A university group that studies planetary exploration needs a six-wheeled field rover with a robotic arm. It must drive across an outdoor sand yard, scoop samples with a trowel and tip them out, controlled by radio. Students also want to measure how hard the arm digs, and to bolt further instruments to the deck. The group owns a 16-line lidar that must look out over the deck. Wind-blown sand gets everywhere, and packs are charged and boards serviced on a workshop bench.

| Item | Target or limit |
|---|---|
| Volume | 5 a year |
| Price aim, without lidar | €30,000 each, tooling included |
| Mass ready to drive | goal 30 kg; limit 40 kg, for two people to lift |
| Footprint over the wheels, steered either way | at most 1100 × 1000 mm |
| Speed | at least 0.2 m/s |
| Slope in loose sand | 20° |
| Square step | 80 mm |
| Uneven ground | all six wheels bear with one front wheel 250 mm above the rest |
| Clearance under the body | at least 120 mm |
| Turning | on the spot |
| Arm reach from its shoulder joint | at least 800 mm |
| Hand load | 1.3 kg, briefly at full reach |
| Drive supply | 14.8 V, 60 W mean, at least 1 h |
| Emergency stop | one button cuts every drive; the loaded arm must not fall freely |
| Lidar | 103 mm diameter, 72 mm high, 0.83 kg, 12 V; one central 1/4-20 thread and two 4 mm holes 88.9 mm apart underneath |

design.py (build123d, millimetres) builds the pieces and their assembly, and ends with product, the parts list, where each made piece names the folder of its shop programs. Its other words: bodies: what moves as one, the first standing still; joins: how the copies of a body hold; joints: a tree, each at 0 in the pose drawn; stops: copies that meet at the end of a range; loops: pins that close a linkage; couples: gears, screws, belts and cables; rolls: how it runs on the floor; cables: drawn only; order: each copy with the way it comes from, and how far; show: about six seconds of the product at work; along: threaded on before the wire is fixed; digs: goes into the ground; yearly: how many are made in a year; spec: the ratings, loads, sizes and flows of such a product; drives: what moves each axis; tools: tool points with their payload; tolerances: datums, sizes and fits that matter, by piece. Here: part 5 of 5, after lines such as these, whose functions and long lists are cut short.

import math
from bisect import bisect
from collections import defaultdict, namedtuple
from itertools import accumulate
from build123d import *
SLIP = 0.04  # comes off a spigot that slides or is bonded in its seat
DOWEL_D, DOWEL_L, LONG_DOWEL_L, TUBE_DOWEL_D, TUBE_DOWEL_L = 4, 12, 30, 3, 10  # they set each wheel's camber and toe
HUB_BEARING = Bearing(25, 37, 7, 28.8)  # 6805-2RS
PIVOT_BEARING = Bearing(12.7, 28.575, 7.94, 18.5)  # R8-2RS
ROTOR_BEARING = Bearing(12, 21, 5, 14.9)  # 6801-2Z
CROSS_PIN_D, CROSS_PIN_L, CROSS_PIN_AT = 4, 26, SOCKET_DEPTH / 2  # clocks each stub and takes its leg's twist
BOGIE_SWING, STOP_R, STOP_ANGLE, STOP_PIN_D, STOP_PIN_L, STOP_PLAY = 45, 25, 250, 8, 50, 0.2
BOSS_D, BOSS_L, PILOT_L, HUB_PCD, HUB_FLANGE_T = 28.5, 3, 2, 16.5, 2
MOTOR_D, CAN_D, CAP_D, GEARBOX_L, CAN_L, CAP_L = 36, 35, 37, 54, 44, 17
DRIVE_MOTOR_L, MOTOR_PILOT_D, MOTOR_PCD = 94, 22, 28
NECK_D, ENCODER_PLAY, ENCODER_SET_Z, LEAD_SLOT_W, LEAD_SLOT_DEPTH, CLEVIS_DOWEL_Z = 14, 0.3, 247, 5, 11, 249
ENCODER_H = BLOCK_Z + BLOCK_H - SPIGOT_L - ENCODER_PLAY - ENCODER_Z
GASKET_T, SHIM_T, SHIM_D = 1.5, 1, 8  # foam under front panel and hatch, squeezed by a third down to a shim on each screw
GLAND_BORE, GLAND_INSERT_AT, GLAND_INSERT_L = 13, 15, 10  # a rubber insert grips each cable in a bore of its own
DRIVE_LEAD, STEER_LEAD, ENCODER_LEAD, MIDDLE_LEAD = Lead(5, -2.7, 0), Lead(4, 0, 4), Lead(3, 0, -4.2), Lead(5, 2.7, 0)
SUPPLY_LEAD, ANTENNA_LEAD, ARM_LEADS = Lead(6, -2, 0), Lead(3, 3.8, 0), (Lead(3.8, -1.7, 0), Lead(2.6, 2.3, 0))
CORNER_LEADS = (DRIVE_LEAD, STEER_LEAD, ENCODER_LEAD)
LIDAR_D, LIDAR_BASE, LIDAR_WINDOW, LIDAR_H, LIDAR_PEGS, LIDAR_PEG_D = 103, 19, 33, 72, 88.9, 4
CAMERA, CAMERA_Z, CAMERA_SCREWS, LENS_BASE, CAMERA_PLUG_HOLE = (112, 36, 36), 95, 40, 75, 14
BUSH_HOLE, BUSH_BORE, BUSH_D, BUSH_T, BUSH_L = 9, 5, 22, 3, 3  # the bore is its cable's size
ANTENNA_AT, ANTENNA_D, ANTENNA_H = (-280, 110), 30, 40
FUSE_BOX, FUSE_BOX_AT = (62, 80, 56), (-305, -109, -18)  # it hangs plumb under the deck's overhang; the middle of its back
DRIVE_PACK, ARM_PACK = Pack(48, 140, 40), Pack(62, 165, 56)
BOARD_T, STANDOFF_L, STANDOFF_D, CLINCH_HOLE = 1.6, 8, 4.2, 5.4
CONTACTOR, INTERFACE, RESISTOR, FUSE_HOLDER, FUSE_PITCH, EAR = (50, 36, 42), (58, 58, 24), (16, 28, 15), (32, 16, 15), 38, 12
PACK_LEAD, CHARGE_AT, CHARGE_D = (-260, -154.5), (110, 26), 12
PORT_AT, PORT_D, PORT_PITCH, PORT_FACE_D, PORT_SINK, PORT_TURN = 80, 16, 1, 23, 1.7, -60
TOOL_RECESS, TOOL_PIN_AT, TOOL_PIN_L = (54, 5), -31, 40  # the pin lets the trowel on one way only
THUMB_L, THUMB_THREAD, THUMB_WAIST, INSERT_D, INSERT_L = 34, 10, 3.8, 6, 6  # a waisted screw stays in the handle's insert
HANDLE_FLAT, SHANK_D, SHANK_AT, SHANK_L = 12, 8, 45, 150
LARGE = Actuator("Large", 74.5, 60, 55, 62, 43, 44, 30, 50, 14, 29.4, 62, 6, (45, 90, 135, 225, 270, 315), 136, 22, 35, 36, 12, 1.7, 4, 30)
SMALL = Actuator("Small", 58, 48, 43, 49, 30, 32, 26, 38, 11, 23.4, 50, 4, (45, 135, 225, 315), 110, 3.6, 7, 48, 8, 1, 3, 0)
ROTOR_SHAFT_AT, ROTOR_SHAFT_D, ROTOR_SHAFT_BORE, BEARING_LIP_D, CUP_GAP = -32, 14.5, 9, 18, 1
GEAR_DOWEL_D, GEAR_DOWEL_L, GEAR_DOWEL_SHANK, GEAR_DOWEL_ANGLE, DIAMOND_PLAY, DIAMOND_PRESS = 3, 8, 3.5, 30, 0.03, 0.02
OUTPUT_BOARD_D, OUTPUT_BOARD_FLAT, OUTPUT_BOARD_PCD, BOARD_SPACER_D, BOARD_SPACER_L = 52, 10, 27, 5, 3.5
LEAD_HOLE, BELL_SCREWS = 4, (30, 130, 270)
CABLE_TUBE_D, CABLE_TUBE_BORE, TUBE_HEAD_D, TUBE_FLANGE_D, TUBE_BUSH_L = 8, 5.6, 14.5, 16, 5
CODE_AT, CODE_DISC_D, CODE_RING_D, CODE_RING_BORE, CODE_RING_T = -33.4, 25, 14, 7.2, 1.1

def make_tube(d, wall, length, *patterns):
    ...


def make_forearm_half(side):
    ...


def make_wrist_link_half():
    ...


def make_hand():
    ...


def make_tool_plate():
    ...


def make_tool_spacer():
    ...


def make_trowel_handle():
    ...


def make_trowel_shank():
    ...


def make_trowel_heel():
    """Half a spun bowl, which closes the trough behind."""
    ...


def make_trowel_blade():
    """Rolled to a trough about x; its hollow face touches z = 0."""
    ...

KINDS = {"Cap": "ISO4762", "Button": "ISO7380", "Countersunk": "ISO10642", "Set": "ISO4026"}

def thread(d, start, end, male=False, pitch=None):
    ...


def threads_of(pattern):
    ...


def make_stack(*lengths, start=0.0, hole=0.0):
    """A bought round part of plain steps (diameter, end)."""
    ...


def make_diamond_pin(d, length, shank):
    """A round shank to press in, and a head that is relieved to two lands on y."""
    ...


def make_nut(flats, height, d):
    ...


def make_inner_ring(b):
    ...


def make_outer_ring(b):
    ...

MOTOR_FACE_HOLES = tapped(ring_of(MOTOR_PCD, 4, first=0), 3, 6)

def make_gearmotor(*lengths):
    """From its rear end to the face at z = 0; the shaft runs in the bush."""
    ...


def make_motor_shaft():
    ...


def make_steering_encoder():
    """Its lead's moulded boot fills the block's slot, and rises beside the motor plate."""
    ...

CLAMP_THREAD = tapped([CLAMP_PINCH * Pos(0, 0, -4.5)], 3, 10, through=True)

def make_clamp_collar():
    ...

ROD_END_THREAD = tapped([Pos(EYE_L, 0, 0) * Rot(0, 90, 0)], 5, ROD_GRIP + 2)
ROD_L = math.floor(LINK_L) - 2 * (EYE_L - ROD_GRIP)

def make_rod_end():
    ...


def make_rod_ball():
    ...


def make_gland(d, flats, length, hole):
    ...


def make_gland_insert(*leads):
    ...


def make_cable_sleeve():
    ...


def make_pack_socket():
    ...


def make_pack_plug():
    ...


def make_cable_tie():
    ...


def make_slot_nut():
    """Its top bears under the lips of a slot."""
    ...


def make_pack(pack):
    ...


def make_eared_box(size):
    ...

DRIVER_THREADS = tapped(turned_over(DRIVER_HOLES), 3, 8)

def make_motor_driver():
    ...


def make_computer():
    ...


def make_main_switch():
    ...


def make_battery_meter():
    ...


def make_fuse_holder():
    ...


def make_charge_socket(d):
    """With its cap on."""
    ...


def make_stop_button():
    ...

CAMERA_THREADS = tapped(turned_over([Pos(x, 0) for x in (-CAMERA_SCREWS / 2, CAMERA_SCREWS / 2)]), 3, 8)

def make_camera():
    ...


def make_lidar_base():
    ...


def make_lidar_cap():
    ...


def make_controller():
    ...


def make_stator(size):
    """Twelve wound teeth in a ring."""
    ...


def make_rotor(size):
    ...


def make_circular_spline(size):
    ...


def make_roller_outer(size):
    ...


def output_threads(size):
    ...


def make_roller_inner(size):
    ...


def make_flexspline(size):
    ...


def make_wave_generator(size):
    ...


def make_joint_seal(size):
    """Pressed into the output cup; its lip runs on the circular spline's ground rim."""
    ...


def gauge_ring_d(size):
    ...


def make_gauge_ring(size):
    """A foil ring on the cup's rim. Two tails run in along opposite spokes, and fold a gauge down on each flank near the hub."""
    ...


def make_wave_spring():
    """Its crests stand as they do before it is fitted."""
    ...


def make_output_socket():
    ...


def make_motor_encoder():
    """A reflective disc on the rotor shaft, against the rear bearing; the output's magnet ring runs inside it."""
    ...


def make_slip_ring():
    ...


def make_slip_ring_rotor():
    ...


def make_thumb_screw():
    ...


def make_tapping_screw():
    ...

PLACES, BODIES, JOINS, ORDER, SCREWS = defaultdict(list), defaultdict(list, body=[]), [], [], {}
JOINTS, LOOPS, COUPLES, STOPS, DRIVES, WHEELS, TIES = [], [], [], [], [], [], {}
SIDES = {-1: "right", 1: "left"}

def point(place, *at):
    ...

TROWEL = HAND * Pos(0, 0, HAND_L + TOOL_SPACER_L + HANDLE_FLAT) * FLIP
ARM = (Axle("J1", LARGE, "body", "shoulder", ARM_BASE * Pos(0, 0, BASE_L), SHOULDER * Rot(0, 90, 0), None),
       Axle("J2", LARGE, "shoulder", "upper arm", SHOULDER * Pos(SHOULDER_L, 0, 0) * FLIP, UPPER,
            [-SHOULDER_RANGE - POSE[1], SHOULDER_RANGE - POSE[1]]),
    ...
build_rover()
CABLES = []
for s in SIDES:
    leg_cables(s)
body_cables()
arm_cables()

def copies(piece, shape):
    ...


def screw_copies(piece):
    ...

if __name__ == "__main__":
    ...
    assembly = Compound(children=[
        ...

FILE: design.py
        *copies("Left forearm half", make_forearm_half(1)),  # Left forearm half
        *copies("Right forearm half", make_forearm_half(-1)),  # Right forearm half
        *copies("Wrist link half", make_wrist_link_half()),  # Wrist link half
        *copies("Hand", make_hand()),  # Hand
        *copies("Tool plate", make_tool_plate()),  # Tool plate
        *copies("Tool spacer", make_tool_spacer()),  # Tool spacer
        *copies("Trowel handle", make_trowel_handle()),  # Trowel handle
        *copies("Trowel shank", make_trowel_shank()),  # Trowel shank
        *copies("Trowel heel", make_trowel_heel()),  # Trowel heel
        *copies("Trowel blade", make_trowel_blade()),  # Trowel blade
        *copies("Drive gearmotor", make_gearmotor(-DRIVE_MOTOR_L, (CAP_D, CAP_L - DRIVE_MOTOR_L), (CAN_D, CAP_L + CAN_L - DRIVE_MOTOR_L))),  # Drive gearmotor
        *copies("Drive motor shaft", make_motor_shaft()),  # Drive motor shaft
        *copies("Steering gearbox", make_gearmotor(-GEARBOX_L)),  # Steering gearbox
        *copies("Steering motor can", make_stack((CAN_D, -GEARBOX_L), start=-GEARBOX_L - CAN_L)),  # Steering motor can
        *copies("Steering motor cap", make_stack((CAP_D, -GEARBOX_L - CAN_L), start=-GEARBOX_L - CAN_L - CAP_L)),  # Steering motor cap
        *copies("Steering motor shaft", make_motor_shaft()),  # Steering motor shaft
        *copies("Steering encoder", make_steering_encoder()),  # Steering encoder
        *copies("Steering encoder rotor", make_stack((NECK_D + 6, ENCODER_H), start=HUB_FLANGE_T + 1, hole=NECK_D + SLIP)),  # Steering encoder rotor
        *copies("Hub bearing inner ring", make_inner_ring(HUB_BEARING)),  # Hub bearing inner ring
        *copies("Hub bearing outer ring", make_outer_ring(HUB_BEARING)),  # Hub bearing outer ring
        *copies("Pivot bearing inner ring", make_inner_ring(PIVOT_BEARING)),  # Pivot bearing inner ring
        *copies("Pivot bearing outer ring", make_outer_ring(PIVOT_BEARING)),  # Pivot bearing outer ring
        *copies("Rotor bearing inner ring", make_inner_ring(ROTOR_BEARING)),  # Rotor bearing inner ring
        *copies("Rotor bearing outer ring", make_outer_ring(ROTOR_BEARING)),  # Rotor bearing outer ring
        *copies("Stop pin", make_stack((STOP_PIN_D, STOP_PIN_L))),  # Stop pin
        *copies("Spring pin", make_tube(CROSS_PIN_D, 0.8, CROSS_PIN_L)),  # Spring pin
        *copies("Dowel", make_stack((DOWEL_D, DOWEL_L))),  # Dowel
        *copies("Diamond dowel", make_diamond_pin(DOWEL_D, DOWEL_L, DOWEL_L / 2)),  # Diamond dowel
        *copies("Long dowel", make_stack((DOWEL_D, LONG_DOWEL_L))),  # Long dowel
        *copies("Tube dowel", make_stack((TUBE_DOWEL_D, TUBE_DOWEL_L))),  # Tube dowel
        *copies("Gear dowel", make_diamond_pin(GEAR_DOWEL_D, GEAR_DOWEL_L, GEAR_DOWEL_SHANK)),  # Gear dowel
        *copies("Large output dowel", make_diamond_pin(LARGE.dowel_d, GEAR_DOWEL_L, GEAR_DOWEL_SHANK)),  # Large output dowel
        *copies("Small output dowel", make_diamond_pin(SMALL.dowel_d, GEAR_DOWEL_L, GEAR_DOWEL_SHANK)),  # Small output dowel
        *copies("Wave spring", make_wave_spring()),  # Wave spring
        *copies("Shim", make_tube(SHIM_D, SHIM_D / 2 - 2, SHIM_T)),  # Shim
        *copies("Cable tie", make_cable_tie()),  # Cable tie
        *copies("Clamp collar", make_clamp_collar()),  # Clamp collar
        *copies("Rod end", make_rod_end()),  # Rod end
        *copies("Rod end ball", make_rod_ball()),  # Rod end ball
        *copies("Link rod", make_stack((5, 0), start=-ROD_L)),  # Link rod
        *copies("Lock nut", make_nut(8, 4.7, 5)),  # Lock nut
        *copies("Motor gland", make_gland(12, 15, 22, 6)),  # Motor gland
        *copies("Wall gland", make_gland(20, 24, 24, GLAND_BORE)),  # Wall gland
        *copies("Front gland insert", make_gland_insert(*CORNER_LEADS)),  # Front gland insert
        *copies("Bogie gland insert", make_gland_insert(*CORNER_LEADS, MIDDLE_LEAD)),  # Bogie gland insert
        *copies("Rear gland insert", make_gland_insert(SUPPLY_LEAD, ANTENNA_LEAD)),  # Rear gland insert
        *copies("Gland nut", make_nut(26, 5, 20)),  # Gland nut
        *copies("Cable bush", make_stack((BUSH_HOLE, 0), (BUSH_D, BUSH_T), start=-BUSH_L, hole=BUSH_BORE)),  # Cable bush
        *copies("Cable sleeve", make_cable_sleeve()),  # Cable sleeve
        *copies("Lead bush", make_stack((LEAD_HOLE, 0), (5.5, 0.8), start=-6, hole=2.8)),  # Lead bush
        *copies("Clinch nut", make_stack((CLINCH_HOLE, 0), (7.9, 2), start=-0.9, hole=4)),  # Clinch nut
        *copies("Standoff M3", make_tube(STANDOFF_D, 0.6, STANDOFF_L)),  # Standoff M3
        *copies("Standoff M2.5", make_tube(STANDOFF_D, 0.85, STANDOFF_L)),  # Standoff M2.5
        *copies("Slot nut", make_slot_nut()),  # Slot nut
        *copies("Drive pack", make_pack(DRIVE_PACK)),  # Drive pack
        *copies("Arm pack", make_pack(ARM_PACK)),  # Arm pack
        *copies("Pack plug", make_pack_plug()),  # Pack plug
        *copies("Pack socket", make_pack_socket()),  # Pack socket
        *copies("Motor driver", make_motor_driver()),  # Motor driver
        *copies("Computer", make_computer()),  # Computer
        *copies("Contactor", make_eared_box(CONTACTOR)),  # Contactor
        *copies("Fuse box", make_eared_box(FUSE_BOX)),  # Fuse box
        *copies("Main fuse", make_fuse_holder()),  # Main fuse
        *copies("Charge fuse", make_fuse_holder()),  # Charge fuse
        *copies("Brake resistor", make_eared_box(RESISTOR)),  # Brake resistor
        *copies("Drive brake resistor", make_eared_box(RESISTOR)),  # Drive brake resistor
        *copies("Antenna", make_stack((PORT_D, 0), (ANTENNA_D, 8), (ANTENNA_D - 6, ANTENNA_H), start=-13)),  # Antenna
        *copies("Output socket", make_output_socket()),  # Output socket
        *copies("Lidar interface", make_eared_box(INTERFACE)),  # Lidar interface
        *copies("Main switch", make_main_switch()),  # Main switch
        *copies("Battery meter", make_battery_meter()),  # Battery meter
        *copies("Stop button", make_stop_button()),  # Stop button
        *copies("Stop button nut", make_nut(27, 5, 22)),  # Stop button nut
        *copies("Power socket", make_stack((PORT_D, 0), (22, 3), (19, 14), start=-13, hole=7)),  # Power socket
        *copies("Socket nut", make_nut(19, 3, 16)),  # Socket nut
        *copies("Drive charge socket", make_charge_socket(CHARGE_D)),  # Drive charge socket
        *copies("Arm charge socket", make_charge_socket(PORT_D)),  # Arm charge socket
        *copies("Charge socket nut", make_nut(15, 3, CHARGE_D)),  # Charge socket nut
        *copies("Stereo camera", make_camera()),  # Stereo camera
        *copies("Lidar base", make_lidar_base()),  # Lidar base
        *copies("Lidar window", make_stack((LIDAR_D - 2, LIDAR_BASE + LIDAR_WINDOW), start=LIDAR_BASE)),  # Lidar window
        *copies("Lidar cap", make_lidar_cap()),  # Lidar cap
        *copies("Lidar screw", make_stack((6.35, 0), (9.5, 6.35), start=-12.7)),  # Lidar screw
        *copies("Tapping screw", make_tapping_screw()),  # Tapping screw
        *copies("Thumb screw", make_thumb_screw()),  # Thumb screw
        *copies("Handle insert", make_stack((INSERT_D, 0), start=-INSERT_L, hole=5)),  # Handle insert
        *copies("Tool pin", make_stack((DOWEL_D, TOOL_PIN_L))),  # Tool pin
        *copies("Arm controller", make_controller()),  # Arm controller
        *copies("Large stator", make_stator(LARGE)),  # Large stator
        *copies("Large rotor", make_rotor(LARGE)),  # Large rotor
        *copies("Large seal", make_joint_seal(LARGE)),  # Large seal
        *copies("Large gauge ring", make_gauge_ring(LARGE)),  # Large gauge ring
        *copies("Large circular spline", make_circular_spline(LARGE)),  # Large circular spline
        *copies("Large roller outer ring", make_roller_outer(LARGE)),  # Large roller outer ring
        *copies("Large roller inner ring", make_roller_inner(LARGE)),  # Large roller inner ring

        *copies("Large flexspline", make_flexspline(LARGE)),  # Large flexspline
        *copies("Large wave generator", make_wave_generator(LARGE)),  # Large wave generator
        *copies("Small stator", make_stator(SMALL)),  # Small stator
        *copies("Small rotor", make_rotor(SMALL)),  # Small rotor
        *copies("Small seal", make_joint_seal(SMALL)),  # Small seal
        *copies("Small gauge ring", make_gauge_ring(SMALL)),  # Small gauge ring
        *copies("Small circular spline", make_circular_spline(SMALL)),  # Small circular spline
        *copies("Small roller outer ring", make_roller_outer(SMALL)),  # Small roller outer ring
        *copies("Small roller inner ring", make_roller_inner(SMALL)),  # Small roller inner ring
        *copies("Small flexspline", make_flexspline(SMALL)),  # Small flexspline
        *copies("Small wave generator", make_wave_generator(SMALL)),  # Small wave generator
        *copies("Motor encoder ring", make_motor_encoder()),  # Motor encoder ring
        *copies("Output encoder ring", make_stack((CODE_RING_D, CODE_AT + CODE_RING_T), start=CODE_AT, hole=CODE_RING_BORE)),  # Output encoder ring
        *copies("Slip ring", make_slip_ring()),  # Slip ring
        *copies("Slip ring rotor", make_slip_ring_rotor()),  # Slip ring rotor
        *copies("Tube bush", make_tube(ROTOR_SHAFT_BORE, (ROTOR_SHAFT_BORE - CABLE_TUBE_D) / 2, TUBE_BUSH_L)),  # Tube bush
        *copies("Board spacer", make_stack((BOARD_SPACER_D, BOARD_SPACER_L), hole=2.7)),  # Board spacer
        *screw_copies("Button screw M2.5x8"),  # Button screw M2.5x8
        *screw_copies("Button screw M2.5x16"),  # Button screw M2.5x16
        *screw_copies("Button screw M3x6"),  # Button screw M3x6
        *screw_copies("Button screw M3x8"),  # Button screw M3x8
        *screw_copies("Button screw M3x14"),  # Button screw M3x14
        *screw_copies("Button screw M4x6"),  # Button screw M4x6
        *screw_copies("Button screw M4x8"),  # Button screw M4x8
        *screw_copies("Button screw M4x10"),  # Button screw M4x10
        *screw_copies("Button screw M4x12"),  # Button screw M4x12
        *screw_copies("Button screw M4x16"),  # Button screw M4x16
        *screw_copies("Button screw M4x25"),  # Button screw M4x25
        *screw_copies("Button screw M4x40"),  # Button screw M4x40
        *screw_copies("Button screw M5x12"),  # Button screw M5x12
        *screw_copies("Button screw M5x16"),  # Button screw M5x16
        *screw_copies("Button screw M5x20"),  # Button screw M5x20
        *screw_copies("Cap screw M2.5x6"),  # Cap screw M2.5x6
        *screw_copies("Cap screw M2.5x20"),  # Cap screw M2.5x20
        *screw_copies("Cap screw M3x10"),  # Cap screw M3x10
        *screw_copies("Cap screw M3x12"),  # Cap screw M3x12
        *screw_copies("Cap screw M3x22"),  # Cap screw M3x22
        *screw_copies("Cap screw M3x35"),  # Cap screw M3x35
        *screw_copies("Cap screw M4x30"),  # Cap screw M4x30
        *screw_copies("Cap screw M5x14"),  # Cap screw M5x14
        *screw_copies("Cap screw M5x25"),  # Cap screw M5x25
        *screw_copies("Cap screw M5x35"),  # Cap screw M5x35
        *screw_copies("Cap screw M5x40"),  # Cap screw M5x40
        *screw_copies("Cap screw M5x50"),  # Cap screw M5x50
        *screw_copies("Cap screw M6x20"),  # Cap screw M6x20
        *screw_copies("Countersunk screw M3x6"),  # Countersunk screw M3x6
        *screw_copies("Countersunk screw M3x8"),  # Countersunk screw M3x8
        *screw_copies("Countersunk screw M3x30"),  # Countersunk screw M3x30
        *screw_copies("Countersunk screw M4x10"),  # Countersunk screw M4x10
        *screw_copies("Countersunk screw M5x16"),  # Countersunk screw M5x16
        *screw_copies("Set screw M3x10"),  # Set screw M3x10
        *screw_copies("Set screw M4x6"),  # Set screw M4x6
    ])

T6, H32, STAINLESS = "aluminium 6061-T6", "aluminium 5052-H32", "stainless steel 304"
FLEXURE = "aluminium 7075-T6"  # the output cups' spokes bear 230 MPa at peak torque and tilt together
BLACK, DARK, LACQUER = "#15171c anodised aluminium", "#2a2926 anodised aluminium", "#141212 paint"
DRIVE_MOTOR = "DC gear motor 36 mm, 12 V 20 W, 139:1, with Hall sensors"
STEER_MOTOR = "DC gear motor 36 mm, 12 V 12 W, 516:1, with Hall sensors"
STEER_ENCODER = "hollow-shaft absolute encoder, 14 bore, 0-5 V"
LARGE_MOTOR = "frameless brushless motor 50 x 14, 24 V 40 W, 3.6 ohm, 0.22 N m rated, 0.35 peak, with Hall sensors"
SMALL_MOTOR = "frameless brushless motor 38 x 11, 24 V 15 W, 4 ohm, 0.05 N m rated, 0.1 peak, with Hall sensors"
LARGE_GEAR = "strain wave reducer size 17, 136:1, with crossed roller bearing"
SMALL_GEAR = "strain wave reducer size 11, 110:1, with crossed roller bearing"
R8, ROD_END = "sealed ball bearing R8-2RS", "rod end M5 with wide ball"
LIDAR, SLIP_RING = "16-line lidar 12 V 8 W", "capsule slip ring 12.5 x 20, 12 ways of 2 A"


def made(folder, material, finish, **more):
    return {"folder": folder, "material": material, "finish": finish, **more}


def bought(name, finish, grams, **more):
    return {"bought": name, "finish": finish, "grams": grams, **more}


def arm_at(*angles):
    return {axle.name: angle for axle, angle in zip(ARM, angles)}


def steered(angle):
    return {f"{side} {end} steering": way * angle for side in SIDES.values() for end, way in (("front", 1), ("rear", -1))}


product = {
    "name": "Six-wheeled sampling rover with a six-axis arm",
    "yearly": 5,
    "pieces": {
        "Tyre": made("tyre", "PA12", "#303032 plastic"),
        "Drum": made("drum", T6, "aluminium"),
        "Spoke disc": made("spoke_disc", T6, "aluminium"),
        "Wheel hub": made("wheel_hub", T6, "aluminium"),
        "Motor plate": made("motor_plate", T6, "aluminium"),
        "Bearing nose": made("bearing_nose", T6, "aluminium"),
        "Corner drive tube": made("corner_drive_tube", T6, "aluminium"),
        "Middle drive tube": made("middle_drive_tube", T6, "aluminium"),
        "Fork": made("fork", H32, "aluminium"),
        "Steering collar": made("steering_collar", T6, "aluminium"),
        "Steering spindle": made("steering_spindle", T6, "aluminium"),
        "Steering spacer": made("steering_spacer", T6, "aluminium"),
        "Steering sleeve": made("steering_sleeve", T6, "aluminium"),
        "Steering block": made("steering_block", T6, "aluminium"),
        "Front clevis": made("front_clevis", T6, "aluminium"),
        "Rear clevis": made("rear_clevis", T6, "aluminium"),
        "Rocker hub": made("rocker_hub", T6, "aluminium"),
        "Knee": made("knee", T6, "aluminium"),
        "Bogie hub": made("bogie_hub", T6, "aluminium"),
        "Middle bracket": made("middle_bracket", T6, "aluminium"),
        "Tube end": made("tube_end", T6, "aluminium"),
        "Front tube": made("front_tube", T6, BLACK),
        "Short tube": made("short_tube", T6, BLACK),
        "Tail tube": made("tail_tube", T6, BLACK),
        "Pivot spacer": made("pivot_spacer", T6, "aluminium"),
        "Bogie pin": made("bogie_pin", "alloy steel 42CrMo4", "nickel"),
        "Pin cap": made("pin_cap", "stainless steel 303", "stainless steel"),
        "Rocker axle": made("rocker_axle", "alloy steel 42CrMo4", "nickel"),
        "Axle flange": made("axle_flange", T6, "aluminium"),
        "Rocker lever": made("rocker_lever", T6, BLACK),
        "Differential bar": made("differential_bar", T6, BLACK),
        "Bar hub": made("bar_hub", T6, "aluminium"),
        "Bar stub": made("bar_stub", STAINLESS, "stainless steel"),
        "Stop bush": made("stop_bush", T6, BLACK),
        "Stop post": made("stop_post", T6, BLACK),
        "Top rail": made("top_rail", T6, "aluminium"),
        "Bottom rail": made("bottom_rail", T6, "aluminium"),
        "Cross rail": made("cross_rail", T6, "aluminium"),
        "Corner post": made("corner_post", T6, "aluminium"),
        "Side panel": made("side_panel", H32, DARK),
        "Front panel": made("front_panel", H32, DARK),
        "Rear panel": made("rear_panel", H32, DARK),
        "Battery hatch": made("battery_hatch", H32, DARK),
        "Front gasket": made("front_gasket", "foam", "black rubber"),
        "Hatch gasket": made("hatch_gasket", "foam", "black rubber"),
        "Camera wedge": made("camera_wedge", "PA12", "#262626 plastic"),
        "Box hanger": made("box_hanger", H32, DARK),
        "Floor": made("floor", H32, DARK),
        "Deck": made("deck", H32, DARK),
        "Drive pack strap": made("drive_pack_strap", H32, "aluminium"),
        "Arm pack strap": made("arm_pack_strap", H32, "aluminium"),
        "Carrier board": made("carrier_board", "FR4", "green plastic"),
        "Arm beam": made("arm_beam", "aluminium 6063-T6", "aluminium"),
        "Arm plate": made("arm_plate", T6, "aluminium"),
        "Arm post": made("arm_post", T6, "aluminium"),
        "Mast": made("mast", "PA12", "#262626 plastic"),
        "Battery case": made("battery_case", "PA12", "#f0962e paint"),
        "Case lid": made("case_lid", "acrylic", "#c9d0ee plastic"),
        "Large housing": made("large_housing", T6, "aluminium"),
        "Large end bell": made("large_end_bell", T6, "aluminium"),
        "Large output cup": made("large_output_cup", FLEXURE, "aluminium"),
        "Large joint board": made("large_joint_board", "FR4", "green plastic"),
        "Small housing": made("small_housing", T6, "aluminium"),
        "Small end bell": made("small_end_bell", T6, "aluminium"),
        "Small output cup": made("small_output_cup", FLEXURE, "aluminium"),
        "Small joint board": made("small_joint_board", "FR4", "green plastic"),
        "Large band": made("large_band", "PA12", "#e8e8e8 plastic", flexible=True),
        "Small band": made("small_band", "PA12", "#e8e8e8 plastic", flexible=True),
        "Rotor shaft": made("rotor_shaft", "stainless steel 303", "stainless steel"),
        "Cable tube": made("cable_tube", T6, "aluminium"),
        "Lead tube": made("lead_tube", "brass C260", "brass"),
        "Output board": made("output_board", "FR4", "green plastic"),
        "Arm base": made("arm_base", T6, LACQUER),
        "Left shoulder half": made("left_shoulder_half", T6, LACQUER),
        "Right shoulder half": made("right_shoulder_half", T6, LACQUER),
        "Upper link half": made("upper_link_half", T6, LACQUER),
        "Left forearm half": made("left_forearm_half", T6, LACQUER),
        "Right forearm half": made("right_forearm_half", T6, LACQUER),
        "Wrist link half": made("wrist_link_half", T6, LACQUER),
        "Hand": made("hand", T6, LACQUER),
        "Tool plate": made("tool_plate", T6, "aluminium"),
        "Tool spacer": made("tool_spacer", T6, "aluminium"),
        "Trowel handle": made("trowel_handle", "PA12", "#b8281c paint"),
        "Trowel shank": made("trowel_shank", STAINLESS, "stainless steel"),
        "Trowel heel": made("trowel_heel", STAINLESS, "#55524e steel"),
        "Trowel blade": made("trowel_blade", STAINLESS, "#55524e steel"),
        "Drive gearmotor": bought(DRIVE_MOTOR, "steel", 360, threads=threads_of(MOTOR_FACE_HOLES)),
        "Drive motor shaft": bought(DRIVE_MOTOR, "steel", 14),
        "Steering gearbox": bought(STEER_MOTOR, "blackened steel", 230, threads=threads_of(MOTOR_FACE_HOLES)),
        "Steering motor can": bought(STEER_MOTOR, "zinc steel", 160),
        "Steering motor cap": bought(STEER_MOTOR, "black plastic", 15),
        "Steering motor shaft": bought(STEER_MOTOR, "steel", 14),
        "Steering encoder": bought(STEER_ENCODER, "black plastic", 12),
        "Steering encoder rotor": bought(STEER_ENCODER, "grey plastic", 3),
        "Hub bearing inner ring": {"bought": "BEARING 6805"},
        "Hub bearing outer ring": {"bought": "BEARING 6805"},
        "Pivot bearing inner ring": bought(R8, "steel", 6),
        "Pivot bearing outer ring": bought(R8, "steel", 12),
        "Rotor bearing inner ring": {"bought": "BEARING 6801"},
        "Rotor bearing outer ring": {"bought": "BEARING 6801"},
        "Stop pin": bought(f"hardened stainless dowel pin ISO 8734 {STOP_PIN_D}x{STOP_PIN_L}", "stainless steel", 20),
        "Spring pin": bought(f"spring pin ISO 8752 {CROSS_PIN_D}x{CROSS_PIN_L}", "stainless steel", 1.6),
        "Dowel": {"bought": f"ISO2338 {DOWEL_D}x{DOWEL_L}", "finish": "stainless steel"},
        "Long dowel": {"bought": f"ISO2338 {DOWEL_D}x{LONG_DOWEL_L}", "finish": "stainless steel"},
        "Tube dowel": {"bought": f"ISO2338 {TUBE_DOWEL_D}x{TUBE_DOWEL_L}", "finish": "stainless steel"},
        **{name: bought(f"hardened diamond locating pin {d}x{length}, straight, shank r6", "stainless steel", grams)
           for name, d, length, grams in (("Diamond dowel", DOWEL_D, DOWEL_L, 1), ("Gear dowel", GEAR_DOWEL_D, GEAR_DOWEL_L, 0.4),
                                          ("Large output dowel", LARGE.dowel_d, GEAR_DOWEL_L, 0.6),
                                          ("Small output dowel", SMALL.dowel_d, GEAR_DOWEL_L, 0.4))},
        "Wave spring": bought("wave spring washer for a 21 mm bearing, 17.5 x 20.8 x 0.4, 3 waves, 1.6 free, 57 N at 1.0", "steel", 0.3,
                              material="spring steel", flexible=True),
        "Shim": bought(f"shim ring DIN 988 4x{SHIM_D}x{SHIM_T}", "stainless steel", 0.3),
        "Cable tie": bought("cable tie 4.8 x 160, weatherproof", "black plastic", 1, material="PA6", flexible=True),
        "Clamp collar": bought("slit clamp collar, 12.7 bore", "aluminium", 14, threads=threads_of(CLAMP_THREAD)),
        "Rod end": bought(ROD_END, "zinc steel", 14, threads=threads_of(ROD_END_THREAD)),
        "Rod end ball": bought(ROD_END, "steel", 4),
        "Link rod": {"bought": f"ROD M5x{ROD_L}"},
        "Lock nut": {"bought": "ISO4032 M5"},
        "Motor gland": {"bought": "GLAND M12"},
        "Wall gland": bought("cable gland M20x1.5", "black plastic", 12, threads=[thread(20, (0, 0, 0), (0, 0, -8), True)]),
        "Front gland insert": bought("multi-hole sealing insert for an M20 gland, bores 5, 4 and 3", "black rubber", 1, material="rubber NBR"),
        "Bogie gland insert": bought("multi-hole sealing insert for an M20 gland, bores 5, 5, 4 and 3", "black rubber", 1, material="rubber NBR"),
        "Rear gland insert": bought("multi-hole sealing insert for an M20 gland, bores 6 and 3", "black rubber", 1, material="rubber NBR"),
        "Gland nut": bought("gland lock nut M20x1.5", "black plastic", 3, threads=[thread(20, (0, 0, 0), (0, 0, 5))]),
        "Cable bush": bought("push-in sealing grommet, 9 mm hole, for a 5 mm cable", "#d8d8d4 plastic", 1, material="rubber EPDM"),
        "Cable sleeve": bought("long sealing grommet, 9 mm hole, for cables of 3.8 and 2.6", "#d8d8d4 plastic", 2, material="rubber EPDM"),
        "Lead bush": bought("sleeve grommet, 4 mm hole", "black plastic", 0.1, material="silicone"),
        "Clinch nut": {"bought": "CLINCH M4"},
        "Standoff M3": {"bought": "STANDOFF M3x8"},
        "Standoff M2.5": {"bought": "STANDOFF M2.5x8"},
        "Slot nut": bought("T-slot nut M5, slot 8", "zinc steel", 7, threads=[thread(5, (0, 0, 0), (0, 0, -5))]),
        "Drive pack": bought("lithium battery pack 4S 14.8 V 5.2 Ah, 35 A, with protection, thermistor and XT60 plug", "blue plastic", 480),
        "Arm pack": bought("lithium battery pack 6S 22.2 V 8 Ah with protection and thermistor", "blue plastic", 1100),
        "Pack plug": bought("XT60 plug, female, 30 A", "yellow plastic", 4),
        "Pack socket": bought("XT60E-M panel socket, 30 A", "yellow plastic", 6),
        "Motor driver": bought("two-channel DC motor driver module 6-34 V, 7.5 A a channel, 15 A peak", "#20406e plastic", 30,
                               threads=threads_of(DRIVER_THREADS)),
        "Computer": bought("single-board computer 5 V 8 W with radio, antenna socket, Ethernet and USB", "green plastic", 50),
        "Contactor": bought("two-pole changeover DC contactor 40 A, coil 12 V 1.5 W with diode", "grey plastic", 110),
        "Fuse box": bought("sealed fuse box 32 V with a 7.5 A blade fuse", "black plastic", 140),
        "Main fuse": bought("covered holder with a 30 A blade fuse, adhesive base", "black plastic", 12),
        "Charge fuse": bought("covered holder with a 5 A blade fuse, adhesive base", "black plastic", 12),
        "Brake resistor": bought("aluminium-housed resistor 1 ohm 25 W", "aluminium", 15),
        "Drive brake resistor": bought("aluminium-housed resistor 0.47 ohm 25 W", "aluminium", 15),
        "Antenna": bought("stub antenna 2.4 and 5 GHz, 16 mm stud, with coaxial lead", "black plastic", 40,
                          threads=[thread(PORT_D, (0, 0, 0), (0, 0, -13), True, 1)]),
        "Output socket": bought("20-way flat-cable socket, 1 mm pitch, 1 A a way", "#d9cfa8 plastic", 1),
        "Lidar interface": bought("lidar interface box 12 V with Ethernet socket and 3 A fuse", "black plastic", 90),
        "Main switch": bought("sealed two-pole rocker switch 32 V 40 A", "red plastic", 25),
        "Battery meter": bought("sealed panel meter 30 V 50 A with shunt", "black plastic", 20),
        "Stop button": bought("latching emergency stop switch, 22 mm, opens 5 A", "red plastic", 45,
                              threads=[thread(22, (0, 0, 0), (0, 0, -14), True, 1)]),
        "Stop button nut": bought("panel nut M22x1", "black plastic", 3, threads=[thread(22, (0, 0, 0), (0, 0, 5), pitch=1)]),
        "Power socket": bought("round panel connector, 16 mm, 8 poles 7 A, with keyed plug", "#4a4a48 steel", 22,
                               threads=[thread(16, (0, 0, 0), (0, 0, -13), True, 1)]),
        "Socket nut": bought("panel nut M16x1", "zinc steel", 3, threads=[thread(16, (0, 0, 0), (0, 0, 3), pitch=1)]),
        "Drive charge socket": bought("round panel socket, 12 mm, 2 poles 5 A, with sealing cap", "#4a4a48 steel", 12,
                                      threads=[thread(CHARGE_D, (0, 0, 0), (0, 0, -13), True, 1)]),
        "Arm charge socket": bought("round panel socket, 16 mm, 3 poles 7 A, with sealing cap", "#4a4a48 steel", 22,
                                    threads=[thread(PORT_D, (0, 0, 0), (0, 0, -13), True, 1)]),
        "Charge socket nut": bought("panel nut M12x1", "zinc steel", 2, threads=[thread(CHARGE_D, (0, 0, 0), (0, 0, 3), pitch=1)]),
        "Stereo camera": bought(f"stereo camera, {LENS_BASE} mm base, USB 5 V 2 W", "#2a2d33 paint", 135, threads=threads_of(CAMERA_THREADS)),
        "Lidar base": bought(LIDAR, "aluminium", 300, threads=[thread(6.35, (0, 0, 0), (0, 0, 8), pitch=1.27)]),
        "Lidar window": bought(LIDAR, "#10142c plastic", 400),
        "Lidar cap": bought(LIDAR, "#3a3d40 paint", 130),
        "Lidar screw": bought("socket cap screw 1/4-20 x 1/2", "stainless steel", 6, threads=[thread(6.35, (0, 0, 0), (0, 0, -12.7), True, 1.27)]),
        "Tapping screw": {"bought": "TAPPING 2.9x9.5"},
        "Thumb screw": bought("captive knurled thumb screw M5, waisted shank", "black plastic", 8,
                              threads=[thread(5, (0, 0, THUMB_THREAD - THUMB_L), (0, 0, -THUMB_L), True)]),
        "Handle insert": {"bought": f"INSERT M5x{INSERT_L}"},
        "Tool pin": {"bought": f"ISO2338 {DOWEL_D}x{TOOL_PIN_L}", "finish": "stainless steel"},
        "Arm controller": bought("arm controller module 24 V 3 W with RS-485, USB and CAN", "green plastic", 45),
        "Large stator": bought(LARGE_MOTOR, "copper", 82),
        "Large rotor": bought(LARGE_MOTOR, "blackened steel", 33),
        "Large gauge ring": bought(f"strain gauge full bridge, four 1000 ohm foils on a {gauge_ring_d(LARGE):.0f} mm ring", "#c98f3a plastic", 0.2),
        "Large seal": bought(f"rotary lip seal for a {LARGE.gear_d} mm shaft", "black rubber", 1, material="rubber NBR"),
        "Large circular spline": bought(LARGE_GEAR, "steel", 70),
        "Large roller outer ring": bought(LARGE_GEAR, "steel", 121),
        "Large roller inner ring": bought(LARGE_GEAR, "steel", 89, threads=threads_of(output_threads(LARGE))),
        "Large flexspline": bought(LARGE_GEAR, "steel", 21),
        "Large wave generator": bought(LARGE_GEAR, "steel", 52),
        "Small stator": bought(SMALL_MOTOR, "copper", 38),
        "Small rotor": bought(SMALL_MOTOR, "blackened steel", 15),
        "Small gauge ring": bought(f"strain gauge full bridge, four 1000 ohm foils on a {gauge_ring_d(SMALL):.0f} mm ring", "#c98f3a plastic", 0.2),
        "Small seal": bought(f"rotary lip seal for a {SMALL.gear_d} mm shaft", "black rubber", 1, material="rubber NBR"),
        "Small circular spline": bought(SMALL_GEAR, "steel", 53),
        "Small roller outer ring": bought(SMALL_GEAR, "steel", 87),
        "Small roller inner ring": bought(SMALL_GEAR, "steel", 42, threads=threads_of(output_threads(SMALL))),
        "Small flexspline": bought(SMALL_GEAR, "steel", 10),
        "Small wave generator": bought(SMALL_GEAR, "steel", 22),
        "Motor encoder ring": bought("reflective code disc, 800 lines and an index, 12 bore", "aluminium", 2),
        "Output encoder ring": bought("magnetic code ring, ferrite Y30, 2 poles, 14 mm", "#444444 plastic", 1),
        "Slip ring": bought(SLIP_RING, "black plastic", 6),
        "Slip ring rotor": bought(SLIP_RING, "brass", 1),
        "Tube bush": bought("plain polymer bush 8 x 9 x 5", "grey plastic", 0.1, material="acetal (POM)"),
        "Board spacer": bought("solder-on spacer 5 x 3.5, 2.7 bore", "zinc steel", 0.4),
        **{piece: {"bought": f"{KINDS[kind]} M{d}x{length}", "finish": "stainless steel"} for piece, (kind, d, length) in SCREWS.items()},
    },
    "bodies": dict(BODIES),
    "joins": JOINS,
    "joints": JOINTS,
    "stops": STOPS,
    "loops": LOOPS,
    "couples": COUPLES,
    "drives": DRIVES,
    "rolls": {"along": [1, 0, 0], "wheels": WHEELS},
    "tools": [{"on": "Trowel handle-1", "at": point(TROWEL, 0, 0, -HANDLE_FLAT), "payload_kg": 1.3}],
    "digs": ["Trowel blade-1"],
    # Holes for two round dowels are finish-reamed through the pieces while these are screwed together
    "tolerances": {"together": [["Fork", "Corner drive tube"], ["Middle bracket", "Middle drive tube"],
                                ["Fork", "Steering collar"], ["Fork", "Steering spindle"], ["Steering collar", "Steering spindle"]]},
    "cables": CABLES,
    "order": ORDER,
    "show": [
        {"move": arm_at(15, -75, -73, 10, 0, -5), "seconds": 0.6},  # raise the trowel
        {"move": steered(35), "seconds": 0.4},
        {"move": steered(-35), "seconds": 0.5},
        {"move": steered(0), "seconds": 0.3},
        {"move": {"roll": 400}, "seconds": 1.2},  # drive to the site
        {"move": arm_at(14, -11, -10, -38, 74, -2), "seconds": 0.6},  # down to the sand
        {"move": arm_at(11, 0, 1, -35, 63, 1), "seconds": 0.4},  # in, about 40 deep
        {"move": arm_at(9, 0, 0, -28, 46, 6), "seconds": 0.3},
        {"move": arm_at(7, 0, -4, -2, -4, 11), "seconds": 0.6},  # scooped
        {"move": arm_at(15, -75, -73, 10, 0, -5), "seconds": 0.6},
        {"move": arm_at(85, -79, -68, 25, 5, 0), "seconds": 0.8},
        {"move": arm_at(85, -47, -68, 20, 40, 12), "seconds": 0.6},  # tip the sample out
    ],
    "spec": {"grams": 30000, "volts": 14.8, "watts": 60},
}
